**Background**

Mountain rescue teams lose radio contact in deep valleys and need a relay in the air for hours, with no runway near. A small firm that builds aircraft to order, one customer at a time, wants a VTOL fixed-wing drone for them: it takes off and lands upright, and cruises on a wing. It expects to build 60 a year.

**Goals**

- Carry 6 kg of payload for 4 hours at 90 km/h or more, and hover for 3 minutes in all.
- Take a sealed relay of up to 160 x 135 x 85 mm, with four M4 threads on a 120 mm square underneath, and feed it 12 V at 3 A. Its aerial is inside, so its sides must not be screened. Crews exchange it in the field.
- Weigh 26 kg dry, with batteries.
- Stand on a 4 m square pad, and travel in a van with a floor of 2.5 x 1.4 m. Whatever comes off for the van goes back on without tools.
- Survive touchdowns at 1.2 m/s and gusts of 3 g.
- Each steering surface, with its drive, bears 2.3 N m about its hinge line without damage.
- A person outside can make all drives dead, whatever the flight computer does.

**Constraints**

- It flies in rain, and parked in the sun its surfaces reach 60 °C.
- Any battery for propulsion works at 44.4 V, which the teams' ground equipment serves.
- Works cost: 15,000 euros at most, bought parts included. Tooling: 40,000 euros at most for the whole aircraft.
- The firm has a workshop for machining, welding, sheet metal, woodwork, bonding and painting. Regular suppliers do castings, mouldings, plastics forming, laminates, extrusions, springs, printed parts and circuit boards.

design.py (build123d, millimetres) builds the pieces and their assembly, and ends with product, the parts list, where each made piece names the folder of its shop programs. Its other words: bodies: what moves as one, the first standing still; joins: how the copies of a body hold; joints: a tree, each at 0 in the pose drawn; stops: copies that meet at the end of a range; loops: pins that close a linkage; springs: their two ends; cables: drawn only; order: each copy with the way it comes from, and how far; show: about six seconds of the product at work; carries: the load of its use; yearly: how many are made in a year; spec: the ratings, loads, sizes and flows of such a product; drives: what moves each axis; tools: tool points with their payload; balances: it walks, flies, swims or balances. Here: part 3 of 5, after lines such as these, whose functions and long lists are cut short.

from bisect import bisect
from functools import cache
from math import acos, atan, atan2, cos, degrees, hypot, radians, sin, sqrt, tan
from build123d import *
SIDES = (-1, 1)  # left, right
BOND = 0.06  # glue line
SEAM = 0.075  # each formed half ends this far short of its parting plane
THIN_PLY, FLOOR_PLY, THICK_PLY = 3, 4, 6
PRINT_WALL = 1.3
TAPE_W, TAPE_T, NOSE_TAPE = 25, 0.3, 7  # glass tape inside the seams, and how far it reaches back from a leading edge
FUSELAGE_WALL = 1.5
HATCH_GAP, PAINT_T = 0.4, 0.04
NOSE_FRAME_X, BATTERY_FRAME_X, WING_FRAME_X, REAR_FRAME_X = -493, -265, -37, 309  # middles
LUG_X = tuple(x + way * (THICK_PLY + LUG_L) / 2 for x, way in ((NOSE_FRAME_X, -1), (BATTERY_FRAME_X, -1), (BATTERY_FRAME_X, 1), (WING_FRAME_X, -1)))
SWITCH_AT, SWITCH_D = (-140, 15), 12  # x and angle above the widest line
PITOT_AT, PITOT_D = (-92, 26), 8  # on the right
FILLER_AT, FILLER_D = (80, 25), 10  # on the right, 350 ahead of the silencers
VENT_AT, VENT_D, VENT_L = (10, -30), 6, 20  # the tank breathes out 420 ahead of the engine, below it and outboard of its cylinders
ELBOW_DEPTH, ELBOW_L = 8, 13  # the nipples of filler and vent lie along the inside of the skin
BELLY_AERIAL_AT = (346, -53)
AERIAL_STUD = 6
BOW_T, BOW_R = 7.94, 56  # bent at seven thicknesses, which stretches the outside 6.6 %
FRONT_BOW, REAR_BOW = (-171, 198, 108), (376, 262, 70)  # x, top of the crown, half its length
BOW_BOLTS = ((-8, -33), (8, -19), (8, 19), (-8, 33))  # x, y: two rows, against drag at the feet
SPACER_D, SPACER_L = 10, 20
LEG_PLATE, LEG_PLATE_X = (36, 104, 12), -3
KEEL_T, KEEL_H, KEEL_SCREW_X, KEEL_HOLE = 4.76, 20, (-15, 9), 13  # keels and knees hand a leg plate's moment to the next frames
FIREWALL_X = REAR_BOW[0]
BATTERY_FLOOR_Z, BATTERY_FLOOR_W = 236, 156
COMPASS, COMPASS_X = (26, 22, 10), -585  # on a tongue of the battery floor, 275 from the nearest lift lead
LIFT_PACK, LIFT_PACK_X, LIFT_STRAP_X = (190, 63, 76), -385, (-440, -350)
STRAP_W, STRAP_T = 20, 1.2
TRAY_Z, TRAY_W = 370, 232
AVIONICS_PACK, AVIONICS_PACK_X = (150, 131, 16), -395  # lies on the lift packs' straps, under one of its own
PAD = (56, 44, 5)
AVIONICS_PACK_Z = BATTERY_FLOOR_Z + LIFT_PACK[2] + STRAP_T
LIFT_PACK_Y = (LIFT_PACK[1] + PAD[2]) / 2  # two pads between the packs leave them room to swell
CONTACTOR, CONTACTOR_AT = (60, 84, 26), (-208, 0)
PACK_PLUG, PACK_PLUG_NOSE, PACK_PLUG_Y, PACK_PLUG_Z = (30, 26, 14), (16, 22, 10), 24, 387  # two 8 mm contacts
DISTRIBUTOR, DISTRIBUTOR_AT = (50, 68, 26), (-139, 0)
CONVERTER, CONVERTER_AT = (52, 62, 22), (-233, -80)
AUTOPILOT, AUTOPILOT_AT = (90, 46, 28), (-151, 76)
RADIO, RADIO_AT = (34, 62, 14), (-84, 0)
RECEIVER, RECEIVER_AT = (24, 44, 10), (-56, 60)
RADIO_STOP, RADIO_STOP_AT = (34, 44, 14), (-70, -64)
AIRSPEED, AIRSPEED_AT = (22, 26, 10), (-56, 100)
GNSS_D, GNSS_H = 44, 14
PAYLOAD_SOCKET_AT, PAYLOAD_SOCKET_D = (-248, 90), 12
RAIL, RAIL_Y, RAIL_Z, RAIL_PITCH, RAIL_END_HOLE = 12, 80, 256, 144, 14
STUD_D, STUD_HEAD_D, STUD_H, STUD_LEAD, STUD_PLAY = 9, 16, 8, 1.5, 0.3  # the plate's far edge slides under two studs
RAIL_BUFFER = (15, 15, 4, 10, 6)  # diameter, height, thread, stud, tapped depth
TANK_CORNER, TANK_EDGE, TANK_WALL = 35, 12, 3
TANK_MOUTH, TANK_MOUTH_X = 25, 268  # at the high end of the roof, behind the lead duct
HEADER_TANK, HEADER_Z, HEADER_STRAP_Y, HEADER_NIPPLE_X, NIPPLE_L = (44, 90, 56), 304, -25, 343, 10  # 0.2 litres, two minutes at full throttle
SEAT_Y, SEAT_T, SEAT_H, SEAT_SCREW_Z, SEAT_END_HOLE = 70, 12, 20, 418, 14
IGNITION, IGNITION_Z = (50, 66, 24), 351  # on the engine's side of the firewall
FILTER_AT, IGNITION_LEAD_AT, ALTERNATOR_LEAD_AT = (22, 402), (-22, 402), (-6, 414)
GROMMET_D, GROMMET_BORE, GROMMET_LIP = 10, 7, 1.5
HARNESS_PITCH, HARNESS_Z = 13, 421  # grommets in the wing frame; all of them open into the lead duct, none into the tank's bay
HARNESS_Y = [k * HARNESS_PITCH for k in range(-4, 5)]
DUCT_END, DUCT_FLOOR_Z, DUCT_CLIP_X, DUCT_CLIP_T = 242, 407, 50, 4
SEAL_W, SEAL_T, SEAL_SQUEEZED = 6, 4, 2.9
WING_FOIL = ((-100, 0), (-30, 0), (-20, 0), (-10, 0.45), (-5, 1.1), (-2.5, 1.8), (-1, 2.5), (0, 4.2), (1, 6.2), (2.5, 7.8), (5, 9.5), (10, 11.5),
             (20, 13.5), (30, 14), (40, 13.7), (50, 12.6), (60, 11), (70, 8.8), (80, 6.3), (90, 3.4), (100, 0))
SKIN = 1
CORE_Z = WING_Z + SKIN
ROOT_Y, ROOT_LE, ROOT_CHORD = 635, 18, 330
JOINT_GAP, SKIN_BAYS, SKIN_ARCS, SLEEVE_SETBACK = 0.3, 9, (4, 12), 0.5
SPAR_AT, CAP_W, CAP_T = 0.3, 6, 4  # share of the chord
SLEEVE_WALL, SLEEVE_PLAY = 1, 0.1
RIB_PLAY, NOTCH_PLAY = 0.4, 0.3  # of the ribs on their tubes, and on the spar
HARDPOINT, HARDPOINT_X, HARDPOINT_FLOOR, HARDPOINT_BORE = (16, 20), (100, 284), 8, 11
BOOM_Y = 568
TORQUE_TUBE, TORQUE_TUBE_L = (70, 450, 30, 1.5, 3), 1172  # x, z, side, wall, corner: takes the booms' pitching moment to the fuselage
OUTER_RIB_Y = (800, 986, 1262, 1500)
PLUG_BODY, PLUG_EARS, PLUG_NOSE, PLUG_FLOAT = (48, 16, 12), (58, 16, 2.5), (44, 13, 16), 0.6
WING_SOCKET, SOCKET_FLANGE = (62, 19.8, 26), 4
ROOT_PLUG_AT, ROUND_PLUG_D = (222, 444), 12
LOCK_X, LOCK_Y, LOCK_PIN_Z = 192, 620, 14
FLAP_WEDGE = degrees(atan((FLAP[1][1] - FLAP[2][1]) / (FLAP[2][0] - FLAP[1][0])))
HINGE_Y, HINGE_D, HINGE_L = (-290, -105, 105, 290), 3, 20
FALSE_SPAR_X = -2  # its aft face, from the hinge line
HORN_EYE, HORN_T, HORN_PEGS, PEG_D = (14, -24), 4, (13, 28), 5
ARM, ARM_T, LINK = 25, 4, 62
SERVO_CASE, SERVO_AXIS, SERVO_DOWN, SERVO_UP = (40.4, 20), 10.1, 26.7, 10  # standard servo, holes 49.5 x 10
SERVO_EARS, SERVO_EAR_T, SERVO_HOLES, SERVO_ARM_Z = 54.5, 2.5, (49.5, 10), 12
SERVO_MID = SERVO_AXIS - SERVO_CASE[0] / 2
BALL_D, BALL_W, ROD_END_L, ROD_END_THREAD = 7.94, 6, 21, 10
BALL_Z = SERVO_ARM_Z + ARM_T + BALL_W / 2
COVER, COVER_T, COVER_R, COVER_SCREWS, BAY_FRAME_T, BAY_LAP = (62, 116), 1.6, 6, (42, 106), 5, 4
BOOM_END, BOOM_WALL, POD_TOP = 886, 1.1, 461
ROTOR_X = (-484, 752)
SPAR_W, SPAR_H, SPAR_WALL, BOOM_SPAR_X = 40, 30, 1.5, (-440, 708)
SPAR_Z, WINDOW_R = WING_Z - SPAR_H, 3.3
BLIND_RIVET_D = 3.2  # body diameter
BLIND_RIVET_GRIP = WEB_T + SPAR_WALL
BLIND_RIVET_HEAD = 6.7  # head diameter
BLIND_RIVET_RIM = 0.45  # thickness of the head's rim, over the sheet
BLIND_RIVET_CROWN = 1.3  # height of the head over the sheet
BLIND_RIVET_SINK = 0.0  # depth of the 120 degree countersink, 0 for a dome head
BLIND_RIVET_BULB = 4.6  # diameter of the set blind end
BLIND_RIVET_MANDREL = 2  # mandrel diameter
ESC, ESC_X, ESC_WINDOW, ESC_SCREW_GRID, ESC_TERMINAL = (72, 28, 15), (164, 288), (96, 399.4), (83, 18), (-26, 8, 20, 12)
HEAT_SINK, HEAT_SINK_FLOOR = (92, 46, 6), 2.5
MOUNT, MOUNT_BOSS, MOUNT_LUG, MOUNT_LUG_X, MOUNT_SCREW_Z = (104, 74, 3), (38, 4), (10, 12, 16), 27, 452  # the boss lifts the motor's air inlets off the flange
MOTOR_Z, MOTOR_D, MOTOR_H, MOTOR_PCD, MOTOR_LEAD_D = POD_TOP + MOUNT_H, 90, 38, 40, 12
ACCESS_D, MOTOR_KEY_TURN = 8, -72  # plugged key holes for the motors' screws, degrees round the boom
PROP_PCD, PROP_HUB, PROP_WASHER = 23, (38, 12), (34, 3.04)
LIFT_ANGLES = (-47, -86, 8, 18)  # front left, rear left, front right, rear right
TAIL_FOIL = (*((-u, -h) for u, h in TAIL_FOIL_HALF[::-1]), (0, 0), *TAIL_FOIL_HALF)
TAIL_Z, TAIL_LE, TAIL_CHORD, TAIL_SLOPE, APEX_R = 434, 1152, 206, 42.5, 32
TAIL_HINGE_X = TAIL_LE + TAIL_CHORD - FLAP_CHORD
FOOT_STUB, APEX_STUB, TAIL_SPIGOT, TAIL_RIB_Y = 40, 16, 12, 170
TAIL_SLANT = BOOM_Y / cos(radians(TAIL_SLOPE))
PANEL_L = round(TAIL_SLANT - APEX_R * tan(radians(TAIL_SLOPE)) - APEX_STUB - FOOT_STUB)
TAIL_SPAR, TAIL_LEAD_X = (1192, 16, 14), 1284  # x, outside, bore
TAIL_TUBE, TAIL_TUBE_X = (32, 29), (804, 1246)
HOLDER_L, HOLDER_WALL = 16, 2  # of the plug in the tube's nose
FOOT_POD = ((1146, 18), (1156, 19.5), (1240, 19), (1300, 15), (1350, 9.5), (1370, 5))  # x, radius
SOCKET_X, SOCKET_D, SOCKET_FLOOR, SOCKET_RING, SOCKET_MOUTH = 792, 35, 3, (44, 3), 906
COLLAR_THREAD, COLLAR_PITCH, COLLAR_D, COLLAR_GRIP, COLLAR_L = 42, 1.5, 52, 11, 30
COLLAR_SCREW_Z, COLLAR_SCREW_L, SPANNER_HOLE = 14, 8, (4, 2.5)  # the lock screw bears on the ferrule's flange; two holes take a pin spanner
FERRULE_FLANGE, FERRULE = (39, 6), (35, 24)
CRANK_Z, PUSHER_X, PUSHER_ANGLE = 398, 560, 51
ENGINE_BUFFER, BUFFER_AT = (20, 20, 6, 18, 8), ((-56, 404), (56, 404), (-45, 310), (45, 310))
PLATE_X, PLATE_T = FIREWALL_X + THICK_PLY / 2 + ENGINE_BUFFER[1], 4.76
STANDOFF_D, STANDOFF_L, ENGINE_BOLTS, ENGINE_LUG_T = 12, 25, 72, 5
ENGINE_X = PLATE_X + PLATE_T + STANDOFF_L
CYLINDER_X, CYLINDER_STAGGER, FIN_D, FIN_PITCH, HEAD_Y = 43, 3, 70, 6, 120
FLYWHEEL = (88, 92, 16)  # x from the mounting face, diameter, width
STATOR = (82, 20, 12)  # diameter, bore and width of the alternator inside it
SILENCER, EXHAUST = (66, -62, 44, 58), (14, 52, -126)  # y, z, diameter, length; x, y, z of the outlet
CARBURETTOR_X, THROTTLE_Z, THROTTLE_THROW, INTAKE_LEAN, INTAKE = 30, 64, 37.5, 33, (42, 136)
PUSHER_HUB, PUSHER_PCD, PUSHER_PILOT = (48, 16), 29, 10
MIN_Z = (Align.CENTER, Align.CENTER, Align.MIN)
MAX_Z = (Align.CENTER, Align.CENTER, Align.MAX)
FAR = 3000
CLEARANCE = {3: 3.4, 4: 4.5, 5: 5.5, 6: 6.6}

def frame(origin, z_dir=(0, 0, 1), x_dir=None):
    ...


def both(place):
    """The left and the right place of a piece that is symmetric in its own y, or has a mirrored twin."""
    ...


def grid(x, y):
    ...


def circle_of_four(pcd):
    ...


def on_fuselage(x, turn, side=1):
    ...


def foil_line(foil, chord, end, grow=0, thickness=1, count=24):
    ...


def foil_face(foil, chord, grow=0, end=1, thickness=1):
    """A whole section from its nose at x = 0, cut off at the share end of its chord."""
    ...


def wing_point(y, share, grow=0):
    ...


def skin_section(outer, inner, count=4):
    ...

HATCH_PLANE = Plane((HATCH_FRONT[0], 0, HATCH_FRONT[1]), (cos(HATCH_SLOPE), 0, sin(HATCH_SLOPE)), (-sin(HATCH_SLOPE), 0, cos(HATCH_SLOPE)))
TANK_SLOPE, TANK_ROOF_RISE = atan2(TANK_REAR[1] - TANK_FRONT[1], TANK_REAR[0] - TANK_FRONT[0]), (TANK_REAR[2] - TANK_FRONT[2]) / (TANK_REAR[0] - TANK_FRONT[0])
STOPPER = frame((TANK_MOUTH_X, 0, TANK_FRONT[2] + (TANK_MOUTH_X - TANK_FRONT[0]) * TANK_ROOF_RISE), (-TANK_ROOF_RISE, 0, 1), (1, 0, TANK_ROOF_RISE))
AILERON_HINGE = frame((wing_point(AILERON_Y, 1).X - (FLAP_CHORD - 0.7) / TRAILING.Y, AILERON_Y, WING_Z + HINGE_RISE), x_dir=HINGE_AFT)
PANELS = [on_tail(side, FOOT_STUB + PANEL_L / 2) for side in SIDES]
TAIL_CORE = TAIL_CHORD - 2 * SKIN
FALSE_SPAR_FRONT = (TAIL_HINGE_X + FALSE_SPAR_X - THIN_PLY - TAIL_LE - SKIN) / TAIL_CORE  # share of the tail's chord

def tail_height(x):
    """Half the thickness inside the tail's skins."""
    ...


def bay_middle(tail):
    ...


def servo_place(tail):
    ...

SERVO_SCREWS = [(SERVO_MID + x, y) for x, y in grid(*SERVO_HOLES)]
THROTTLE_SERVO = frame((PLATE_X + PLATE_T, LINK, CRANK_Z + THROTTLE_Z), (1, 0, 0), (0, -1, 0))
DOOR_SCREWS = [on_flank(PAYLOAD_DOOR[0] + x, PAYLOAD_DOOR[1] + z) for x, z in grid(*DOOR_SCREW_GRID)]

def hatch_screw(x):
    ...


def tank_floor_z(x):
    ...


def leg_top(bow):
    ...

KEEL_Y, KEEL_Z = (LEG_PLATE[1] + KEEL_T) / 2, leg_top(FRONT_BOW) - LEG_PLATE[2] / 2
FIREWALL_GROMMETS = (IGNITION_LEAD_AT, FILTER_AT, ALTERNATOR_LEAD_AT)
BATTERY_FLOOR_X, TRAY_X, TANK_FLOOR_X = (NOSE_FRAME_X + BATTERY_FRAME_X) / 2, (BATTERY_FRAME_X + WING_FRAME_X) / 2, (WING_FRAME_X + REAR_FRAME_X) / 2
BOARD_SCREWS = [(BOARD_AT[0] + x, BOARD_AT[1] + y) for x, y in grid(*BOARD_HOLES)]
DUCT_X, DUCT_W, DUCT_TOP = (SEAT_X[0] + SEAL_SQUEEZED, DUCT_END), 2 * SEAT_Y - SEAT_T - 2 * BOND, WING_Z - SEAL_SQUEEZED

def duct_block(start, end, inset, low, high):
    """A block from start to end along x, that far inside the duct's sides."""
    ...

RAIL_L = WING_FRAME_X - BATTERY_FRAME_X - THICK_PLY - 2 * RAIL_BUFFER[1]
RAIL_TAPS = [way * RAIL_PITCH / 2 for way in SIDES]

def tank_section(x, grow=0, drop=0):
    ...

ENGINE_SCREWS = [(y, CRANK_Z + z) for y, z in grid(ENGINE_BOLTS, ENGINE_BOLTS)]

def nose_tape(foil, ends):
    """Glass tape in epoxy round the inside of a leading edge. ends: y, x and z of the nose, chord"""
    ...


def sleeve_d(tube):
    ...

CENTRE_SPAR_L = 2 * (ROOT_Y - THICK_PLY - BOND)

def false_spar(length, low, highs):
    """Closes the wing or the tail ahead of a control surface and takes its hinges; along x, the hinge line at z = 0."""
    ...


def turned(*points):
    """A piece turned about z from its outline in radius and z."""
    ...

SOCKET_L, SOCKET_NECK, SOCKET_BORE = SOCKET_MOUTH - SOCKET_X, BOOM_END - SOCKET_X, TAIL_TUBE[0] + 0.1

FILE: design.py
def make_plug_holder():
    """Bonded in the tail tube's nose, so that the plug finds its socket as the tail is pushed home."""
    outside, bore, web = TAIL_TUBE[1] / 2 - 0.05, ROUND_PLUG_D / 2 + 0.05, 3 * HOLDER_WALL
    return turned((bore, 0), (outside, 0), (outside, HOLDER_L - 0.6), (outside - 0.6, HOLDER_L), (outside - HOLDER_WALL, HOLDER_L), (outside - HOLDER_WALL, web), (bore, web))


COLLAR_SEAT, COLLAR_BORE, COLLAR_TAIL = COLLAR_GRIP + FERRULE_FLANGE[1], FERRULE[0] + 0.4, (40, 10)


def on_collar(turn):
    return Rot(0, 0, turn) * frame((COLLAR_D / 2, 0, COLLAR_SCREW_Z), (1, 0, 0))


def make_tube_collar():
    """Knurled; screws on the socket and draws the ferrule against it. Its lock screw stands along x."""
    with BuildPart() as collar:
        add(turned((COLLAR_THREAD / 2, 0), (COLLAR_D / 2 - 1, 0), (COLLAR_D / 2, 1), (COLLAR_D / 2, COLLAR_L - COLLAR_TAIL[1]), (COLLAR_TAIL[0] / 2, COLLAR_L),
                   (COLLAR_BORE / 2, COLLAR_L), (COLLAR_BORE / 2, COLLAR_SEAT), (COLLAR_THREAD / 2, COLLAR_SEAT)))
        with Locations(on_collar(0)):
            Hole(2, COLLAR_D - COLLAR_THREAD)
        with Locations(*[on_collar(side * 90) for side in SIDES]):
            Hole(SPANNER_HOLE[0] / 2, SPANNER_HOLE[1])
    return collar.part


# ---------------------------------------------------------------- tail

TAIL_SKIN_END = (TAIL_HINGE_X - 0.3 - TAIL_LE - SKIN) / TAIL_CORE
TAIL_WINDOW = (TAIL_HINGE_X + bay_middle(True), 0, COVER[0] + 0.6, COVER[1] + 0.6, COVER_R + 0.4)


def tail_line(y, way, grow, end=TAIL_SKIN_END):
    return [Vector(TAIL_LE + SKIN + x, y, z) for x, z in foil_line(TAIL_FOIL, TAIL_CORE, way * end, grow)]


def tail_skin(way):
    half = PANEL_L / 2 - JOINT_GAP
    with BuildPart() as skin:
        extrude(Face(skin_section(tail_line(0, way, SKIN), tail_line(0, way, 0))), amount=half, both=True)
        split(bisect_by=Plane.XY.offset(way * SEAM), keep=Keep.TOP if way > 0 else Keep.BOTTOM)
        if way < 0:
            with BuildSketch():
                with Locations(TAIL_WINDOW[:2]):
                    RectangleRounded(*TAIL_WINDOW[2:])
            extrude(amount=-30, mode=Mode.SUBTRACT)
    return skin.part


def make_tail_upper_skin():
    return tail_skin(1)


def make_tail_lower_skin():
    return tail_skin(-1)


def tail_section(y, grow, end=1):
    return Plane.XZ.offset(-y) * Pos(TAIL_LE + SKIN, 0) * foil_face(TAIL_FOIL, TAIL_CORE, grow, end)


def make_tail_rib():
    with BuildPart() as rib:
        extrude(tail_section(0, -BOND, FALSE_SPAR_FRONT), amount=THIN_PLY / 2, both=True)
        with BuildSketch(Plane.XZ):
            for x, d in ((TAIL_SPAR[0], TAIL_SPAR[1] + RIB_PLAY), (TAIL_LEAD_X, 11)):
                with Locations((x, 0)):
                    Circle(d / 2)
            with Locations((1242, 0)):
                SlotOverall(58, 14)
            with Locations((TAIL_LE + SKIN, 0)):  # clears the nose tape
                Rectangle(2 * NOSE_TAPE + 2, FAR)
        extrude(amount=THIN_PLY, both=True, mode=Mode.SUBTRACT)
    return rib.part


def make_tail_tape():
    return nose_tape(TAIL_FOIL, [(way * (PANEL_L / 2 - TAIL_SPIGOT - 2), TAIL_LE + SKIN, 0, TAIL_CORE) for way in SIDES])


def make_ruddervator_spar():
    high = tail_height(TAIL_HINGE_X + FALSE_SPAR_X) - BOND / 2
    return false_spar(PANEL_L - 2 * JOINT_GAP, -high, (high, high))


def tail_stub(length):
    """The end of a foot or of the apex: solid round the spar's socket, hollow behind it, with a spigot for the panel's skins."""
    with BuildPart() as stub:
        extrude(tail_section(0, SKIN), amount=length, dir=(0, 1, 0))
        extrude(tail_section(length, -BOND, FALSE_SPAR_FRONT - 0.002), amount=TAIL_SPIGOT, dir=(0, 1, 0))
    return stub.part


def stub_room(start, end):
    with BuildPart() as room:
        extrude(tail_section(start, -PRINT_WALL - BOND, FALSE_SPAR_FRONT - 0.012), amount=end - start, dir=(0, 1, 0))
        split(bisect_by=Plane.YZ.offset(TAIL_SPAR[0] + TAIL_SPAR[1] / 2 + 2), keep=Keep.TOP)
    return room.part

def make_tail_foot():
    """A pod on the tail tube, along x, with a stub along y for the panel."""
    with BuildPart() as foot:
        with BuildSketch():
            with BuildLine():
                Spline(*FOOT_POD[1:])
                Polyline(FOOT_POD[1], FOOT_POD[0], (FOOT_POD[0][0], 0), (FOOT_POD[-1][0], 0), FOOT_POD[-1])
            make_face()
        revolve(axis=Axis.X)
        add(Pos(0, 2, 0) * tail_stub(FOOT_STUB - 2))
        add(stub_room(FOOT_POD[1][1] + 2, FOOT_STUB + TAIL_SPIGOT), mode=Mode.SUBTRACT)
        with Locations(frame((FOOT_POD[0][0], 0, 0), (-1, 0, 0))):
            CounterSinkHole(SOCKET_BORE / 2, SOCKET_BORE / 2 + 0.6, TAIL_TUBE_X[1] - FOOT_POD[0][0], 90)
        with Locations(frame((TAIL_TUBE_X[1], 0, 0), (1, 0, 0))):
            Cone(14, 10.5, 56, align=MIN_Z, mode=Mode.SUBTRACT)
        with Locations((TAIL_LEAD_X - 10, 14, 0)):  # the servo's lead passes here
            Box(40, 28, 12, mode=Mode.SUBTRACT)
        with Locations(frame((TAIL_SPAR[0], FOOT_STUB + TAIL_SPIGOT, 0), (0, 1, 0))):
            CounterSinkHole(TAIL_SPAR[1] / 2 + 0.05, TAIL_SPAR[1] / 2 + 0.6, 2 * TAIL_SPIGOT + 0.5, 90)
    return foot.part


APEX_STRAIGHT = TAIL_SLANT - APEX_R * tan(radians(TAIL_SLOPE)) - FOOT_STUB - PANEL_L
APEX_Z = TAIL_Z + BOOM_Y * tan(radians(TAIL_SLOPE)) - APEX_R / cos(radians(TAIL_SLOPE))


def make_tail_apex():
    """Joins the two panels; the centre of its bend is the x axis."""
    end = Rot(-TAIL_SLOPE, 0, 0) * Pos(0, 0, APEX_R)
    with BuildPart() as apex:
        revolve(end * tail_section(0, SKIN), Axis.X, TAIL_SLOPE)
        add(end * tail_stub(APEX_STRAIGHT))
        revolve(end * tail_section(0, -PRINT_WALL - BOND, FALSE_SPAR_FRONT - 0.012), Axis.X, TAIL_SLOPE, mode=Mode.SUBTRACT)
        add(end * stub_room(0, APEX_STRAIGHT + TAIL_SPIGOT), mode=Mode.SUBTRACT)
        with Locations(end * frame((TAIL_SPAR[0], APEX_STRAIGHT + TAIL_SPIGOT, 0), (0, 1, 0))):
            CounterSinkHole(TAIL_SPAR[1] / 2 + 0.05, TAIL_SPAR[1] / 2 + 0.6, 2 * TAIL_SPIGOT + 0.5, 90)
        mirror(about=Plane.XZ)
    return apex.part


# ---------------------------------------------------------------- bought parts

def tube(outside, bore, length, align=MIN_Z):
    with BuildPart() as piece:
        Cylinder(outside / 2, length, align=align)
        Hole(bore / 2)
    return piece.part


TUBE_LEAD = 0.5  # the cut ends are dressed to a chamfer, which leads the ribs on


def sleeve(joiner, length):
    with BuildPart() as piece:
        Cylinder(sleeve_d(joiner) / 2, length, align=MIN_Z)
        chamfer(piece.edges().filter_by(GeomType.CIRCLE), TUBE_LEAD)
        Hole((joiner[2] + SLEEVE_PLAY) / 2)
    return piece.part


def make_torque_tube():
    side, wall, corner = TORQUE_TUBE[2:]
    with BuildPart() as piece:
        with BuildSketch():
            RectangleRounded(side, side, corner)
            RectangleRounded(side - 2 * wall, side - 2 * wall, corner - wall, mode=Mode.SUBTRACT)
        extrude(amount=TORQUE_TUBE_L)
        chamfer([edge for end in piece.faces().filter_by(Axis.Z) for edge in end.outer_wire().edges()], TUBE_LEAD)
    return piece.part


def strip(length):
    with BuildPart() as cap:
        Box(length, CAP_W, CAP_T, align=(Align.MIN, Align.CENTER, Align.MIN))
    return cap.part


def case(size, corner=3, edge=1):
    with BuildPart() as box:
        with BuildSketch():
            RectangleRounded(*size[:2], corner)
        extrude(amount=size[2])
        chamfer(box.edges().group_by(Axis.Z)[-1], edge)
    return box.part


def screw(d, length, head_d, head_h, socket, dome):
    with BuildPart() as piece:
        Cylinder(head_d / 2, head_h, align=MIN_Z)
        chamfer(piece.edges().group_by(Axis.Z)[-1], head_h * (0.7 if dome else 0.1))
        Cylinder(d / 2, length, align=MAX_Z)
        chamfer(piece.edges().group_by(Axis.Z)[0], 0.12 * d)
        with BuildSketch(Plane.XY.offset(head_h)):
            RegularPolygon(socket / 2, 6, major_radius=False)
        extrude(amount=-0.55 * head_h, mode=Mode.SUBTRACT)
    return piece.part


@cache
def cap_screw(d, length):  # ISO 4762
    head_d, socket = {3: (5.5, 2.5), 4: (7, 3), 5: (8.5, 4), 6: (10, 5)}[d]
    return screw(d, length, head_d, d, socket, False)


@cache
def button_screw(d, length):  # ISO 7380
    head_d, socket = {3: (5.7, 2), 4: (7.6, 2.5), 5: (9.5, 3), 6: (10.5, 4)}[d]
    return screw(d, length, head_d, 0.55 * d, socket, True)


def hex_screw(d, length, flats, head_h):  # ISO 4017
    with BuildPart() as piece:
        with BuildSketch():
            RegularPolygon(flats / 2, 6, major_radius=False)
        extrude(amount=head_h)
        Cylinder(d / 2, length, align=MAX_Z)
        chamfer(piece.edges().group_by(Axis.Z)[0], 0.12 * d)
    return piece.part


@cache
def tapping_screw(d, length):
    return turned((0, -length), (0.1 * d, -length), (d / 2, 0.8 * d - length), (d / 2, 0), (0.95 * d, 0), (0.95 * d, 0.48 * d), (0.62 * d, 0.83 * d), (0, 0.83 * d))


def make_blind_rivet_body():
    bore, back = BLIND_RIVET_MANDREL / 2, -BLIND_RIVET_GRIP
    with BuildPart() as body:
        with BuildSketch(Plane.XZ):
            with BuildLine():
                Polyline((BLIND_RIVET_HEAD / 2, BLIND_RIVET_RIM), (BLIND_RIVET_HEAD / 2, 0), (BLIND_RIVET_D / 2, -BLIND_RIVET_SINK), (BLIND_RIVET_D / 2, back))
                Spline((BLIND_RIVET_D / 2, back), (BLIND_RIVET_BULB / 2, back - 0.4 * BLIND_RIVET_D), (0.54 * BLIND_RIVET_D, back - BLIND_RIVET_D), tangents=((1, 0), (-0.2, -1)))  # swollen by the mandrel
                Polyline((0.54 * BLIND_RIVET_D, back - BLIND_RIVET_D), (bore, back - BLIND_RIVET_D), (bore, BLIND_RIVET_CROWN))
                ThreePointArc((bore, BLIND_RIVET_CROWN), (0.32 * BLIND_RIVET_HEAD, BLIND_RIVET_RIM + 0.72 * (BLIND_RIVET_CROWN - BLIND_RIVET_RIM)), (BLIND_RIVET_HEAD / 2, BLIND_RIVET_RIM))
            make_face()
        revolve(axis=Axis.Z)
    return body.part


def make_blind_rivet_mandrel():
    top, tail = 0.3 * BLIND_RIVET_CROWN, -BLIND_RIVET_GRIP - BLIND_RIVET_D
    with BuildPart() as mandrel:
        with Locations((0, 0, (top + tail) / 2)):
            Cylinder(BLIND_RIVET_MANDREL / 2, top - tail)  # broken off inside the head
        with Locations((0, 0, tail - 0.2 * BLIND_RIVET_D)):
            Cylinder(0.46 * BLIND_RIVET_D, 0.4 * BLIND_RIVET_D)
        fillet(mandrel.edges().group_by(Axis.Z)[0], 0.25 * BLIND_RIVET_D)
    return mandrel.part


@cache
def nut(d, flats, height, insert=0):
    with BuildPart() as piece:
        with BuildSketch():
            RegularPolygon(flats / 2, 6, major_radius=False)
        extrude(amount=height)
        if insert:
            Cylinder(0.47 * flats, insert, align=MIN_Z)
        Hole(d / 2)
    return piece.part


@cache
def buffer_parts(d, height, thread, stud, depth):
    """A rubber buffer: the plate with the stud (which points to -z), the rubber, and the tapped plate."""
    plate = round(d / 10, 1)
    with BuildPart() as studded:
        Cylinder(d / 2 - 0.3, plate, align=MIN_Z)
        Cylinder(thread / 2, stud, align=MAX_Z)
        chamfer(studded.edges().group_by(Axis.Z)[0], 0.12 * thread)
    with BuildPart() as tapped:
        with Locations((0, 0, height)):
            Cylinder(d / 2 - 0.3, plate, align=MAX_Z)
            Cylinder(0.78 * thread, depth + 1, align=MAX_Z)
            Hole(thread / 2, depth)
    with BuildPart() as rubber:
        with Locations((0, 0, plate)):
            Cylinder(d / 2, height - 2 * plate, align=MIN_Z)
        with Locations((0, 0, height)):
            Cylinder(0.78 * thread, depth + 1, align=MAX_Z, mode=Mode.SUBTRACT)
    return studded.part, rubber.part, tapped.part


def grommet(hole, bore, panel):
    a, b, lip, end = bore / 2, hole / 2, panel / 2, panel / 2 + GROMMET_LIP
    return turned((a, -end), (b + 0.8, -end), (b + 0.8, -lip), (b, -lip), (b, lip), (b + 0.8, lip), (b + 0.8, end), (a, end))


def make_blanking_plug():
    """The skin is z = 0."""
    r, neck = ACCESS_D / 2, -BOOM_WALL - 0.5
    return turned((0, neck - 1), (r - 0.5, neck - 1), (r + 0.5, neck), (r, neck), (r, 0), (r + 1, 0), (r + 0.6, 0.4), (0, 0.6))


def make_well_plug():
    """Keeps rain out of a hardpoint's well; its top, z = 0, is flush with the well's lowest edge, and has a nub to pull it by."""
    r = HARDPOINT_BORE / 2
    return turned((0, -4.5), (r - 0.5, -4.5), (r + 0.05, -3.8), (r + 0.05, 0), (1.2, 0), (2, 1.5), (0, 1.5))


def make_duct_seal():
    """One loop of foam tape on the duct's rim and round its front end, drawn as thick as it is sold."""
    (front, rear), top = DUCT_X, DUCT_TOP + SEAL_T
    with BuildPart() as seal:
        add(duct_block(front - SEAL_T, rear, 0, DUCT_FLOOR_Z, top))
        add(duct_block(front, rear, 0, DUCT_FLOOR_Z, DUCT_TOP), mode=Mode.SUBTRACT)
        add(duct_block(front - SEAL_T, rear - SEAL_W, SEAL_W, DUCT_FLOOR_Z + SEAL_W, top), mode=Mode.SUBTRACT)
    return seal.part


def make_pack_plug():
    """On a lift pack's leads; its shoulder is x = 0, its nose points aft."""
    with BuildPart() as plug:
        Box(*PACK_PLUG, align=(Align.MAX, Align.CENTER, Align.CENTER))
        chamfer(plug.edges().group_by(Axis.X)[0], 1)
        Box(*PACK_PLUG_NOSE, align=(Align.MIN, Align.CENTER, Align.CENTER))
    return plug.part


def make_lift_contactor():
    with BuildPart() as unit:
        add(case(CONTACTOR))
        with Locations(*[(-CONTACTOR[0] / 2, side * PACK_PLUG_Y, PACK_PLUG_Z - TRAY_Z) for side in SIDES]):
            Box(PACK_PLUG_NOSE[0] + 0.5, *PACK_PLUG_NOSE[1:], align=(Align.MIN, Align.CENTER, Align.CENTER), mode=Mode.SUBTRACT)  # a socket for each pack
    return unit.part


def loop_strap(width, low, high):
    """A hook-and-loop strap; the loop lies across x."""
    with BuildPart() as strap:
        with BuildSketch(Plane.YZ):
            with Locations((0, (low + high) / 2)):
                RectangleRounded(width + 2 * STRAP_T, high - low + 2 * STRAP_T, STRAP_T)
                Rectangle(width, high - low, mode=Mode.SUBTRACT)
        extrude(amount=STRAP_W / 2, both=True)
    return strap.part


def pack_strap(height):
    """Round the packs and their floor, whose top is z = 0."""
    return loop_strap(2 * LIFT_PACK_Y + LIFT_PACK[1], -FLOOR_PLY, height)


def make_header_strap():
    return loop_strap(HEADER_TANK[0] + THICK_PLY, 0, HEADER_TANK[2])


def tank_strap(x):
    drop = FLOOR_PLY / cos(TANK_SLOPE)
    with BuildPart() as strap:
        for grow, mode in ((STRAP_T, Mode.ADD), (0, Mode.SUBTRACT)):
            loft([tank_section(x + way * STRAP_W / 2, grow, drop) for way in SIDES], ruled=True, mode=mode)
    return strap.part


STOPPER_DEPTH, BARB_Z, BARB_END = 5, 9, 18  # how far it reaches down; the elbows' height and end
# x and y in the mouth, how far the tube reaches down, the way its elbow points
STOPPER_BARBS = {"feed": (3, -7, 14, (1, 0, 0)), "fill": (-6, 2, 14, (0, 1, 0)), "vent": (4, 5, STOPPER_DEPTH, (0, 1, 0))}


def make_tank_stopper():
    """An expanding stopper with feed, fill and vent elbows; the tank's roof is z = 0. The vent opens flush in its underside, 5 under the roof and 7 over ten litres."""
    with BuildPart() as stopper:
        Cylinder(TANK_MOUTH / 2, STOPPER_DEPTH, align=MAX_Z)
        Cylinder(TANK_MOUTH / 2 + 3, 3, align=MIN_Z)
        for riser, radius, mode in ((2.4, 2, Mode.ADD), (1.4, 1.2, Mode.SUBTRACT)):
            for x, y, depth, way in STOPPER_BARBS.values():
                with Locations((x, y, -depth)):
                    Cylinder(riser, depth + BARB_Z + riser + 0.4, align=MIN_Z, mode=mode)
                with Locations(frame((x, y, BARB_Z), way)):
                    Cylinder(radius, BARB_END, align=MIN_Z, mode=mode)
    return stopper.part


def make_fuel_pickup():
    """Lies on the tank's floor, z = 0, and slides along it with the fuel."""
    return turned((1.2, 1), (7, 0), (10, 2), (10, 9), (2, 11), (2, 18), (1.2, 18))


def make_header_tank():
    """Its inlet and outlet stand on top; a felt pickup in its middle keeps air from the engine."""
    with BuildPart() as tank:
        with BuildSketch():
            RectangleRounded(*HEADER_TANK[:2], 6)
        extrude(amount=HEADER_TANK[2])
        with Locations(*[(HEADER_NIPPLE_X - HEADER_X, y, HEADER_TANK[2]) for y in HEADER_NIPPLES]):
            Cylinder(2, NIPPLE_L, align=MIN_Z)
    return tank.part


HEADER_X, HEADER_NIPPLES = REAR_FRAME_X + (THICK_PLY + HEADER_TANK[0]) / 2, (STOPPER_BARBS["feed"][1], FILTER_AT[0])


def make_fuel_filter():
    """Its barbed neck is pushed through a grommet of the firewall."""
    neck, barb = GROMMET_BORE / 2 + 0.25, -THICK_PLY - 2 * GROMMET_LIP - 0.2
    return turned((1.2, -18), (2, -18), (2, barb - 2.5), (neck + 0.6, barb), (neck, barb), (neck, 0), (7, 0), (7, 8), (2, 9), (2, 15), (1.2, 15))


def vent(length):
    """Stands that far out of the skin, z = 0."""
    return turned((1.2, -10), (2, -10), (2, -4), (VENT_D / 2, -3), (VENT_D / 2, 0), (5, 0), (5, 1.5), (2.5, 2), (2.5, length), (1.2, length))


def fuel_fitting(d, stub_d, length):
    """Goes through the skin, z = 0, from the inside and stands that far out; its nipple lies along x."""
    seat, end = -FUSELAGE_WALL - 0.18, -ELBOW_DEPTH - 3
    with BuildPart() as fitting:
        add(turned((0, end), (3, end), (3, seat - 1.5), (d / 2 + 2, seat - 1.5), (d / 2 + 2, seat), (d / 2, seat), (d / 2, 3), (stub_d / 2, 4), (stub_d / 2, length), (0, length)))
        with Locations(frame((0, 0, -ELBOW_DEPTH), (1, 0, 0))):
            Cylinder(2, ELBOW_L, align=MIN_Z)
            Cylinder(1.2, ELBOW_L, align=MIN_Z, mode=Mode.SUBTRACT)
        with Locations((0, 0, length)):
            Hole(1.4, length + ELBOW_DEPTH + 1.6)
    return fitting.part


def make_arming_switch():
    with BuildPart() as switch:
        add(turned((0, -24), (5, -24), (5, -14), (SWITCH_D / 2, -14), (SWITCH_D / 2, 0), (8, 0), (8, 1.5), (6.5, 2.5), (0, 2.5)))
        add(case((3, 13, 9), 1))  # the grip
    return switch.part


def make_payload_socket():
    """Its flange lies on the tray, z = 0; it looks down into the payload's bay."""
    r = PAYLOAD_SOCKET_D / 2
    return turned((0, -4), (r - 1.5, -4), (r - 1.5, -12), (r, -12), (r, 0), (r + 2, 0), (r + 2, 14), (0, 14))


def make_pitot_probe():
    """On a mast; the skin is z = 0, the probe points to -x."""
    with BuildPart() as probe:
        add(turned((0, -12), (PITOT_D / 2, -12), (PITOT_D / 2, 0), (9, 0), (9, 2), (4, 4), (3.5, 42), (0, 42)))
        with Locations(frame((8, 0, 40), (-1, 0, 0))):
            add(turned((0, 0), (4, 0), (4, 104), (2, 112), (1, 112), (1, 60), (0, 60)))
    return probe.part


def aerial(place, way, length):
    """A whip on a knuckle; its stud goes through the skin, z = 0."""
    upright = (Location((0, 0, 0), place.orientation).inverse() * Pos(0, 0, way)).position
    with BuildPart() as whip:
        add(turned((0, -8), (AERIAL_STUD / 2, -8), (AERIAL_STUD / 2, 0), (6.5, 0), (6.5, 3), (4, 6), (4, 11), (0, 11)))
        with Locations(frame(Vector(0, 0, 9), upright)):
            add(turned((0, 0), (3, 0), (5, 4), (4.5, 30), (2.2, length - 2), (1, length), (0, length)))
    return whip.part


def make_gnss_receiver():
    return turned((0, 0), (GNSS_D / 2, 0), (GNSS_D / 2, GNSS_H - 5), (GNSS_D / 2 - 5, GNSS_H), (0, GNSS_H))


def make_autopilot():
    with BuildPart() as unit:
        add(case((*AUTOPILOT[:2], 14)))
        add(case((38, 38, AUTOPILOT[2]), 2, 2))  # the damped sensor block
    return unit.part


def make_round_socket():
    """Three ring contacts, which mate at any angle; its face is z = 0 and looks along +z."""
    return turned((0, -16), (ROUND_PLUG_D / 2 - 1, -16), (ROUND_PLUG_D / 2 - 1, -8), (ROUND_PLUG_D / 2 + 2, -8), (ROUND_PLUG_D / 2 + 2, -THICK_PLY),
                  (ROUND_PLUG_D / 2, -THICK_PLY), (ROUND_PLUG_D / 2, 0), (4.5, 0), (4, -0.5), (4, -7), (0, -7))


def make_round_plug():
    return turned((0, -6.5), (3.4, -6.5), (3.98, -5.5), (3.98, 0), (ROUND_PLUG_D / 2, 0), (ROUND_PLUG_D / 2, 12), (4, 16), (0, 16))


def make_wing_socket():
    """Stands in the lower skin, whose inner face is z = 0. Its contacts float, so that the screws alone place a boom."""
    with BuildPart() as socket:
        with Locations((0, 0, -SKIN)):
            add(case(WING_SOCKET, 2))
        Box(WING_SOCKET[0] + 2 * SOCKET_FLANGE, WING_SOCKET[1], 2, align=MIN_Z)
        with Locations((0, 0, -SKIN)):
            for size, depth in ((PLUG_EARS, PLUG_EARS[2]), (PLUG_NOSE, PLUG_EARS[2] + PLUG_NOSE[2])):
                Box(size[0] + 2 * PLUG_FLOAT, size[1] + 2 * PLUG_FLOAT, depth + 0.3, align=MIN_Z, mode=Mode.SUBTRACT)
    return socket.part


def power_plug(grow):
    """The wing's underside is z = 0; its ears lie on the boom's spar, and its body fills the spar's window."""
    with BuildPart() as plug:
        with BuildSketch():
            RectangleRounded(*PLUG_BODY[:2], WINDOW_R)
        extrude(amount=-PLUG_BODY[2])
        Box(*PLUG_EARS, align=MIN_Z)
        Box(PLUG_NOSE[0] + 2 * grow, PLUG_NOSE[1] + 2 * grow, PLUG_EARS[2] + PLUG_NOSE[2], align=MIN_Z)
        chamfer(plug.edges().group_by(Axis.Z)[-1], 1.5)
    return plug.part


def make_speed_controller():
    """Its heat sink lies against the spar's underside, z = 0."""
    length, width, height = HEAT_SINK
    with BuildPart() as esc:
        add(case(ESC, WINDOW_R))
        with BuildSketch(Plane.YZ):
            Polygon((height - width / 2, -height), (width / 2 - height, -height), (width / 2, -height / 2), (width / 2, 0), (-width / 2, 0), (-width / 2, -height / 2), align=None)
        extrude(amount=length / 2, both=True)
        with Locations((0, 0, -height)):
            with GridLocations(0, 5, 1, 7):
                Box(length, 2.4, height / 2, align=MIN_Z, mode=Mode.SUBTRACT)  # fins in the airstream
        with Locations(*[frame((x, y, -height), (0, 0, -1)) for x, y in grid(*ESC_SCREW_GRID)]):
            CounterBoreHole(1.6, 3.4, height - HEAT_SINK_FLOOR)
        with Locations((ESC_TERMINAL[0], 0, ESC[2])):
            Box(*ESC_TERMINAL[1:], align=MIN_Z)  # battery and signal terminals
    return esc.part


def make_motor_base():
    with BuildPart() as base:
        add(turned((8, 0), (MOTOR_D / 2 - 3, 0), (MOTOR_D / 2 - 1, 2), (MOTOR_D / 2 - 1, 8), (16, 8), (16, 31), (14, 31), (14, 23), (12, 23), (12, 10), (14, 10), (14, 2), (8, 2)))
        with Locations(*circle_of_four(MOTOR_PCD)):
            Cylinder(2, 7, align=MIN_Z, mode=Mode.SUBTRACT)
        with PolarLocations(33, 8, 22.5):
            Hole(6)  # cooling air
        with Locations((MOUNT_LUG_X, 0)):
            Hole(MOTOR_LEAD_D / 2)
    return base.part


def make_motor_windings():
    with BuildPart() as stator:
        with Locations((0, 0, 10)):
            add(tube(MOTOR_D - 9, 32, 21))
            with PolarLocations(MOTOR_D / 2 - 8, 18):
                Box(22, 2.5, 21, align=MIN_Z, mode=Mode.SUBTRACT)
    return stator.part


def make_motor_bearing():  # 6001, 12 x 28 x 8
    return tube(28, 12.04, 8)


def make_motor_bell():
    with BuildPart() as bell:
        add(turned((0, 2.5), (6, 2.5), (6, 32), (MOTOR_D / 2 - 4, 33), (MOTOR_D / 2 - 4, 9), (MOTOR_D / 2, 9), (MOTOR_D / 2, MOTOR_H - 4), (MOTOR_D / 2 - 3, MOTOR_H - 2),
                   (PROP_HUB[0] / 2, MOTOR_H - 1), (PROP_HUB[0] / 2, MOTOR_H), (5, MOTOR_H), (5, MOTOR_H + 13), (4.4, MOTOR_H + 14), (0, MOTOR_H + 14)))
        with BuildSketch(Plane.XY.offset(MOTOR_H)):
            with PolarLocations(31, 6):
                RectangleRounded(15, 22, 4)
        extrude(amount=-7, mode=Mode.SUBTRACT)
        with Locations(*[(x, y, MOTOR_H) for x, y in circle_of_four(PROP_PCD)]):
            Hole(2, 7)
    return bell.part


def propeller(blade, hub, pcd, screw_d, hand):
    """Two blades along x, about the hub's middle; it pulls toward +z when it turns right-handed (hand 1) or left-handed."""
    def section(radius, chord, thick, pitch):
        plane = Plane(Pos(radius, 0, 0) * Rot(pitch, 0, 0) * Rot(90, 0, 0) * Rot(0, -90, 0))
        return (plane * Pos(-0.42 * chord, -0.45 * thick) * foil_face(WING_FOIL, chord, 0, 0.97, thick / chord / 0.14)).outer_wire()

    with BuildPart() as prop:
        Cylinder(hub[0] / 2, hub[1])
        with PolarLocations(0, 2):
            add(Solid.make_loft([section(*row) for row in blade]))
        Hole(5.02)
        with Locations(*circle_of_four(pcd)):
            Hole(CLEARANCE[screw_d] / 2)
        if hand < 0:
            mirror(about=Plane.XZ, mode=Mode.REPLACE)
    return prop.part


def make_servo_case():
    """Its ears' underside is z = 0, its output the z axis."""
    with BuildPart() as body:
        with Locations((SERVO_MID, 0, -SERVO_DOWN)):
            add(case((*SERVO_CASE, SERVO_DOWN + SERVO_UP), 1, 0.5))
        with Locations((SERVO_MID, 0, 0)):
            Box(SERVO_EARS, SERVO_CASE[1] - 2, SERVO_EAR_T, align=MIN_Z)
        with Locations(*SERVO_SCREWS):
            Hole(1.6)
        with Locations((0, 0, SERVO_UP + 1.6)):
            Cylinder(6.5, 1.6, align=MAX_Z)
            Hole(3, 8)
    return body.part


def lever():
    """An arm along y, from z = 0 up, with an M3 hole for a ball."""
    with BuildPart() as arm:
        with BuildSketch(Plane.XY.offset(ARM_T / 2)):
            Polygon((5.5, 0), (3.5, ARM - 2), (-3.5, ARM - 2), (-5.5, 0), align=None)
        extrude(amount=0.3 * ARM_T, both=True)
        with BuildSketch():
            Circle(6)
            with Locations((0, ARM)):
                Circle(3.8)
                Circle(1.5, mode=Mode.SUBTRACT)
        extrude(amount=ARM_T)
    return arm.part


def make_servo_output():
    with BuildPart() as output:
        with Locations((0, 0, SERVO_ARM_Z)):
            add(lever())
            Cylinder(2.95, 8, align=MAX_Z)  # 25-tooth spline
            Cylinder(2.7, ARM_T + 1.6, align=MIN_Z)  # the arm's screw
    return output.part


def make_rod_end_body():
    """The ball's centre is the origin, its bore along y; the shank points to -z."""
    with BuildPart() as body:
        Cylinder(6, 4.5, rotation=(90, 0, 0))
        with Locations((0, 0, -ROD_END_L)):
            Cylinder(3.25, ROD_END_L - 5, align=MIN_Z)
            add(nut(3, 7, 3))
            Cylinder(1.5, ROD_END_THREAD, align=MIN_Z, mode=Mode.SUBTRACT)
        Sphere(BALL_D / 2 + 0.03, mode=Mode.SUBTRACT)
    return body.part


def make_rod_end_ball():
    with BuildPart() as ball:
        Sphere(BALL_D / 2)
        Box(BALL_D, BALL_D, BALL_W, mode=Mode.INTERSECT)
        Hole(1.5)
    return ball.part


PUSHROD_L = LINK - 2 * ROD_END_L + 16


def make_pushrod():
    return turned((0, 0), (0, -PUSHROD_L), (1.15, -PUSHROD_L), (1.5, 0.36 - PUSHROD_L), (1.5, 0))


def make_hinge_fork():
    with BuildPart() as fork:
        Cylinder(HINGE_D / 2, HINGE_L, rotation=(0, -90, 0), align=MIN_Z)
        Cylinder(HINGE_D / 2 - 0.1, HINGE_D - 0.6, rotation=(90, 0, 0))
        Box(3.8, 1.2, 2 * HINGE_D, mode=Mode.SUBTRACT)
        Cylinder(0.5, 2, rotation=(90, 0, 0))
    return fork.part


def make_hinge_tongue():
    with BuildPart() as tongue:
        with Locations((2.2, 0, 0)):
            Cylinder(HINGE_D / 2, HINGE_L - 2.2, rotation=(0, 90, 0), align=MIN_Z)
        with BuildSketch(Plane.XZ):
            with Locations((1.2, 0)):
                SlotOverall(4.8, 2.4)
            Circle(0.54, mode=Mode.SUBTRACT)
        extrude(amount=0.5, both=True)
    return tongue.part


# The engine, from its mounting face along x; its inside is left undrawn
HUB_FACE = PUSHER_X - PUSHER_HUB[1] / 2 - ENGINE_X
ALONG_X = frame((0, 0, 0), (1, 0, 0), (0, 1, 0))
LEVER_X = PLATE_X + PLATE_T + BALL_Z + BALL_W / 2 - ENGINE_X


def cylinder_place(side):
    return frame((CYLINDER_X + side * CYLINDER_STAGGER, 0, 0), (0, side, 0), (1, 0, 0))


def make_crankcase():
    with BuildPart() as crankcase:
        with Locations(ALONG_X):
            add(turned((0, 0), (29, 0), (32, 6), (32, 70), (21, 82), (21, FLYWHEEL[0] - 1), (8.5, FLYWHEEL[0] - 1), (8.5, 20), (0, 20)))
        with BuildSketch(Plane.YZ):
            for angle in (45, 135):
                SlotCenterToCenter(ENGINE_BOLTS * sqrt(2), 14, rotation=angle)
            with Locations(*grid(ENGINE_BOLTS, ENGINE_BOLTS)):
                Circle(CLEARANCE[5] / 2, mode=Mode.SUBTRACT)
        extrude(amount=ENGINE_LUG_T)
        for side in SIDES:
            with Locations(cylinder_place(side) * Pos(0, 0, 18)):
                Cylinder(23, HEAD_Y - 18, align=MIN_Z)
            with Locations(*[cylinder_place(side) * Pos(0, 0, y) for y in range(48, HEAD_Y, FIN_PITCH)]):
                Cylinder(FIN_D / 2, FIN_PITCH / 2, align=MIN_Z)
        with Locations((CARBURETTOR_X, 0, 20)):  # reed block
            Box(36, 40, THROTTLE_Z - 36, align=MIN_Z)
    return crankcase.part


def make_crankshaft():
    """With the flywheel, whose rim carries the alternator's magnets, and the propeller hub, along z: pilot 10, four M5 on a 29 circle."""
    x, d, width = FLYWHEEL
    cup, floor = STATOR[0] / 2 + 1, x + STATOR[2]
    with BuildPart() as shaft:
        add(turned((0, 21), (8.45, 21), (8.45, floor), (cup, floor), (cup, x), (d / 2, x), (d / 2, x + width - 3), (d / 2 - 3, x + width), (22, x + width), (22, HUB_FACE),
                   (PUSHER_PILOT / 2, HUB_FACE), (PUSHER_PILOT / 2, HUB_FACE + 21), (4, HUB_FACE + 22), (0, HUB_FACE + 22)))
        with Locations(*[(a, b, HUB_FACE) for a, b in circle_of_four(PUSHER_PCD)]):
            Hole(2.5, 12)
    return shaft.part


def make_alternator_stator():
    """On the crankcase's nose, along z."""
    d, bore, width = STATOR
    with BuildPart() as stator:
        add(tube(d, bore, width))
        with PolarLocations(d / 2 - 6, 12):
            Box(14, 2.5, width, align=MIN_Z, mode=Mode.SUBTRACT)
    return stator.part


def make_spark_plug_cap():
    """On the cylinder's axis, z; its boot points forward."""
    with BuildPart() as cap:
        add(turned((0, HEAD_Y), (13, HEAD_Y), (13, HEAD_Y + 4), (10, HEAD_Y + 6), (10, HEAD_Y + 17), (7, HEAD_Y + 20), (0, HEAD_Y + 20)))
        with Locations((0, 0, HEAD_Y + 12)):
            Cylinder(5, 26, rotation=(0, -90, 0), align=MIN_Z)
    return cap.part


def silencer(side):
    y, z, d, length = SILENCER
    x = CYLINDER_X + side * CYLINDER_STAGGER
    with BuildPart() as can:
        with Locations((EXHAUST[0] - 10 + length / 2, side * y, z)):
            Cylinder(d / 2, length, rotation=(0, 90, 0))
        fillet(can.edges().filter_by(GeomType.CIRCLE), 7)
        with Locations((x, side * y, z)):
            Cylinder(9, -z - FIN_D / 2, align=MIN_Z)
        with Locations((EXHAUST[0] + 6, side * (EXHAUST[1] + 6), EXHAUST[2])):
            add(tube(15, 13, z - EXHAUST[2]))
    return can.part


def make_carburettor():
    with BuildPart() as body:
        with Locations((CARBURETTOR_X, 0, THROTTLE_Z)):
            Box(34, 36, 32)
            chamfer(body.edges().filter_by(Axis.Z), 4)
            with Locations(frame((-17, 0, 0), (-1, 0, 0))):
                Hole(2.55, 30)
            with Locations(frame((-6, 21, -8), (-1, 0, 0))):  # fuel inlet
                Box(8, 8, 8)
                Cylinder(2, 10, align=MIN_Z)
    return body.part


def make_throttle_lever():
    with BuildPart() as throttle:
        add(lever())
        Cylinder(2.5, CARBURETTOR_X - LEVER_X + 10, align=MIN_Z)
    return throttle.part


def make_air_filter():
    d, length = INTAKE
    with BuildPart() as intake:
        with Locations((CARBURETTOR_X, 0, THROTTLE_Z + 16)):
            Cylinder(16, 14, align=MIN_Z)
        with Locations(Pos(CARBURETTOR_X, 0, THROTTLE_Z + 24) * Rot(0, -INTAKE_LEAN, 0)):
            add(turned((0, 0), (14, 0), (14, 34), (d / 2, 42), (d / 2, length - 24), (d / 2 - 3, length - 10), (d / 2 - 10, length - 2), (0, length)))
            with Locations(frame((0, 0, 18), (1, 0.6, 0))):  # choke housing
                add(turned((0, 0), (10, 0), (10, 30), (7, 34), (0, 34)))
    return intake.part


# ---------------------------------------------------------------- where each copy stands, left before right

AFT, FORE, UP, DOWN, LEFT, RIGHT = (1, 0, 0), (-1, 0, 0), (0, 0, 1), (0, 0, -1), (0, -1, 0), (0, 1, 0)
WASHER = {4: (9, 4.3, 0.8), 5: (10, 5.3, 1), 6: (12, 6.4, 1.6)}  # ISO 7089
CENTRE_SLEEVE_L, OUTER_SLEEVE_L = 2 * (ROOT_Y - SLEEVE_SETBACK), [y - THIN_PLY / 2 - ROOT_Y - SLEEVE_SETBACK for y in OUTER_RIB_Y[1::-1]]
MAIN_JOINER_L, REAR_JOINER_L = (2 * (ROOT_Y + length) for length in OUTER_SLEEVE_L)
TAIL_SPAR_L, TAIL_TUBE_L = PANEL_L + 2 * TAIL_SPIGOT, TAIL_TUBE_X[1] - TAIL_TUBE_X[0]
SKIN_SAG = 0.12  # a flat nut stands this far off a hollow skin
SKIN_RIBS = ("Guide rib", "Middle rib", "Notch rib", "Hinge rib", "Bay rib", "Tip rib")


def lifted(places, z):
    return [place * Pos(0, 0, z) for place in places]


def axis_of(place):
    return Plane(place).z_dir


def rod_end(ball, other):
    out = ball.position - other.position
    return frame(ball.position, out, axis_of(ball).cross(out))


def upper_cap(length, heights):
    return Pos(0, 0, heights[0] - CAP_T - BOND / 2) * Rot(0, degrees(atan((heights[0] - heights[1]) / length)), 0)


BOWS = (FRONT_BOW, REAR_BOW)
BOW_SEATS = [Pos(at + x, y, top) for at, top, _ in BOWS for x, y in BOW_BOLTS]
KEEL_SEATS = [frame((bow[0] + x, side * (KEEL_Y + KEEL_T / 2), leg_top(bow) - LEG_PLATE[2] / 2), (0, side, 0)) for bow in BOWS for side in SIDES for x in KEEL_SCREW_X]
SEAT_ENDS = [frame((x + way * THICK_PLY / 2, side * SEAT_Y, SEAT_SCREW_Z), (way, 0, 0)) for x, way in ((WING_FRAME_X, -1), (REAR_FRAME_X, 1)) for side in SIDES]
RAIL_ENDS = [frame((TRAY_X + way * RAIL_L / 2, side * RAIL_Y, RAIL_Z), (way, 0, 0)) for side in SIDES for way in SIDES]
BUFFERS = [frame((PLATE_X, y, z), FORE) for y, z in BUFFER_AT]
POSTS = [Pos(x, y, TRAY_Z) for x, y in BOARD_SCREWS]
STANDOFFS = [frame((PLATE_X + PLATE_T, y, z), AFT) for y, z in ENGINE_SCREWS]
TANK_FLOOR = Pos(TANK_FLOOR_X, 0, tank_floor_z(TANK_FLOOR_X)) * Rot(0, -degrees(TANK_SLOPE), 0)
PICKUP = TANK_FLOOR * Pos(-66, 0, TANK_WALL + 0.05)
IGNITION_PAD = frame((FIREWALL_X + THICK_PLY / 2, 0, IGNITION_Z), AFT, RIGHT)
GNSS_PAD = Pos(*CONTACTOR_AT, TRAY_Z + CONTACTOR[2])
BELLY_AERIAL = on_fuselage(*BELLY_AERIAL_AT)

RAIL_TOPS = [Pos(TRAY_X + x, side * RAIL_Y, RAIL_Z + RAIL / 2) for side in SIDES for x in RAIL_TAPS]
BLADE_WAY = (0, -sin(radians(PUSHER_ANGLE)), cos(radians(PUSHER_ANGLE)))
SPINNER = frame((PUSHER_X + PUSHER_HUB[1] / 2, 0, CRANK_Z), AFT, BLADE_WAY)
CENTRE_SPAR = frame((wing_point(0, SPAR_AT).X, -CENTRE_SPAR_L / 2, CORE_Z), x_dir=RIGHT)
LOCKS = [Pos(LOCK_X, side * LOCK_Y, CORE_Z) for side in SIDES]
PIN_BACKS = [frame((LOCK_X, side * (ROOT_Y + THICK_PLY), CORE_Z + LOCK_PIN_Z), (0, side, 0)) for side in SIDES]
ROOT_PLUGS = [frame((ROOT_PLUG_AT[0], side * ROOT_Y, ROOT_PLUG_AT[1]), (0, side, 0)) for side in SIDES]
BOOMS = [Pos(0, side * BOOM_Y, 0) for side in SIDES]
MOTORS = [boom * Pos(x, 0, MOTOR_Z) for boom in BOOMS for x in ROTOR_X]
BELLS = [motor * Rot(0, 0, angle) for motor, angle in zip(MOTORS, LIFT_ANGLES)]
STATORS = [motor * Rot(0, 0, 180 * (k % 2)) for k, motor in enumerate(MOTORS)]  # their leads toward the wing
COLLARS = [boom * frame((SOCKET_MOUTH - COLLAR_GRIP, 0, TAIL_Z), AFT, DOWN) for boom in BOOMS]
HINGES = both(AILERON_HINGE) + [panel * Pos(TAIL_HINGE_X, 0, 0) for panel in PANELS]
SURFACES = [hinge * Rot(0, droop, 0) for hinge, droop in zip(HINGES, (FLAP_WEDGE, FLAP_WEDGE, 0, 0))]
SERVOS = [hinge * servo_place(k > 1) for k, hinge in enumerate(HINGES)] + [THROTTLE_SERVO]
ARMS = SERVOS[:4] + [THROTTLE_SERVO * Rot(0, 0, 180)]
THROTTLE = frame((ENGINE_X + LEVER_X, 0, CRANK_Z + THROTTLE_Z), AFT, RIGHT)
ARM_BALLS = [arm * Pos(0, ARM, BALL_Z) for arm in ARMS]
FAR_BALLS = [surface * frame((HORN_EYE[0], 0, HORN_EYE[1]), RIGHT) for surface in SURFACES] + [THROTTLE * frame((0, ARM, -BALL_W / 2), DOWN)]
ROD_ENDS = [rod_end(a, b) for a, b in zip(ARM_BALLS + FAR_BALLS, FAR_BALLS + ARM_BALLS)]


def on_booms(*places):
    return [boom * place for boom in BOOMS for place in places]


def on_sides(spots, thick):
    """Places on both sides of a boom, that far out from its spar."""
    return [frame((x, side * (SPAR_W / 2 + thick), z), (0, side, 0)) for side in SIDES for x, z in spots]


def on_tail_axis(x):
    return on_booms(frame((x, 0, TAIL_Z), AFT))


def spanwise(*ys):
    return [Pos(0, side * y, 0) for side in SIDES for y in ys]


def outboard(tube, y):
    return [frame((tube[0], side * y, tube[1]), (0, side, 0), AFT) for side in SIDES]


def across(tube, length):
    return [frame((tube[0], -length / 2, tube[1]), RIGHT, AFT)]


def stringer_places(start, end, shares):
    """The left set, then the right one; a stringer across the middle has no twin."""
    def place(share):
        origin = wing_point(start, share, -BOND)
        span, inward = (wing_point(end, share, -BOND) - origin).normalized(), wing_point(start, share, -1) - origin
        return frame(origin, inward - span * inward.dot(span), span)

    return [both(place(share))[k] for k in range(start < 0, 2) for share in shares]


AT = {
    "Battery hatch": [HATCH_PLANE.location],
    "Avionics hatch": [HATCH_PLANE.location],
    "Hatch screw": lifted([hatch_screw(x) for x in LUG_X], PAINT_T),
    "Hatch insert": lifted([hatch_screw(x) for x in LUG_X], -FUSELAGE_WALL - 0.4),
    "Payload hatch screw": DOOR_SCREWS,
    "Coaming insert": lifted(DOOR_SCREWS, -FUSELAGE_WALL - 0.4),
    "Battery floor": [Pos(BATTERY_FLOOR_X, 0, BATTERY_FLOOR_Z)],
    "Avionics tray": [Pos(TRAY_X, 0, TRAY_Z)],
    "Tank floor": [TANK_FLOOR],
    "Wing seat": spanwise(SEAT_Y),
    "Seat washer": SEAT_ENDS,
    "Seat screw": lifted(SEAT_ENDS, WASHER[5][2]),
    "Payload rail": [Pos(TRAY_X, side * RAIL_Y, RAIL_Z) for side in SIDES],
    "Rail buffer": RAIL_ENDS,
    "Rail washer": lifted(RAIL_ENDS, RAIL_BUFFER[1] + THICK_PLY),
    "Rail screw": lifted(RAIL_ENDS, RAIL_BUFFER[1] + THICK_PLY + WASHER[4][2]),
    "Payload stud": RAIL_TOPS[:2],
    "Stud screw": lifted(RAIL_TOPS[:2], STUD_H),
    "Payload plate": [Pos(TRAY_X, 0, RAIL_Z + RAIL / 2)],
    "Plate washer": lifted(RAIL_TOPS[2:], FLOOR_PLY),
    "Plate screw": lifted(RAIL_TOPS[2:], FLOOR_PLY + WASHER[4][2]),
    "Leg plate": [Pos(x, 0, top + SPACER_L) for x, top, _ in BOWS],
    "Keel": spanwise(KEEL_Y),
    "Keel screw": KEEL_SEATS,
    "Front bow": [Pos(FRONT_BOW[0], 0, 0)],
    "Rear bow": [Pos(REAR_BOW[0], 0, 0)],
    "Bow spacer": BOW_SEATS,
    "Bow screw": [seat * frame((0, 0, -BOW_T), DOWN) for seat in BOW_SEATS],
    "Tank stopper": [STOPPER],
    "Fuel pickup": [PICKUP],
    "Header tank": [Pos(HEADER_X, 0, HEADER_Z)],
    "Header strap": [Pos(HEADER_X - THICK_PLY / 2, HEADER_STRAP_Y, HEADER_Z) * Rot(0, 0, 90)],
    "Fuel filter": [frame((FIREWALL_X + THICK_PLY / 2 + GROMMET_LIP, *FILTER_AT), AFT)],
    "Vent nipple": [on_fuselage(*VENT_AT) * Rot(0, 0, -90)],
    "Fuel filler": [on_fuselage(*FILLER_AT)],
    "Grommet": [frame((FIREWALL_X, *at), AFT) for at in FIREWALL_GROMMETS] + [frame((WING_FRAME_X, y, HARNESS_Z), AFT) for y in HARNESS_Y],
    "Lift pack": [Pos(LIFT_PACK_X, side * LIFT_PACK_Y, BATTERY_FLOOR_Z) for side in SIDES],
    "Lift pack strap": [Pos(x, 0, BATTERY_FLOOR_Z) for x in LIFT_STRAP_X],
    "Avionics pack": [Pos(AVIONICS_PACK_X, 0, AVIONICS_PACK_Z)],
    "Avionics pack strap": [Pos(AVIONICS_PACK_X, 0, BATTERY_FLOOR_Z)],
    "Pack plug": [Pos(CONTACTOR_AT[0] - CONTACTOR[0] / 2, side * PACK_PLUG_Y, PACK_PLUG_Z) for side in SIDES],
    "Foam pad": [Pos(*AUTOPILOT_AT, TRAY_Z), IGNITION_PAD, *[frame((x, -PAD[2] / 2, BATTERY_FLOOR_Z + LIFT_PACK[2] / 2), RIGHT, AFT) for x in LIFT_STRAP_X], GNSS_PAD],
    "Autopilot": [Pos(*AUTOPILOT_AT, TRAY_Z + PAD[2])],
    "Ignition box": lifted([IGNITION_PAD], PAD[2]),
    "Power distributor": [Pos(*DISTRIBUTOR_AT, TRAY_Z)],
    "Lift contactor": [Pos(*CONTACTOR_AT, TRAY_Z)],
    "Converter": [Pos(*CONVERTER_AT, TRAY_Z)],
    "Payload socket": [Pos(*PAYLOAD_SOCKET_AT, TRAY_Z)],
    "Compass": [Pos(COMPASS_X, 0, BATTERY_FLOOR_Z)],
    "Telemetry radio": [Pos(*RADIO_AT, TRAY_Z)],
    "Control receiver": [Pos(*RECEIVER_AT, TRAY_Z)],
    "Radio stop": [Pos(*RADIO_STOP_AT, TRAY_Z)],
    "Airspeed sensor": [Pos(*AIRSPEED_AT, TRAY_Z)],
    "GNSS receiver": lifted([GNSS_PAD], PAD[2]),
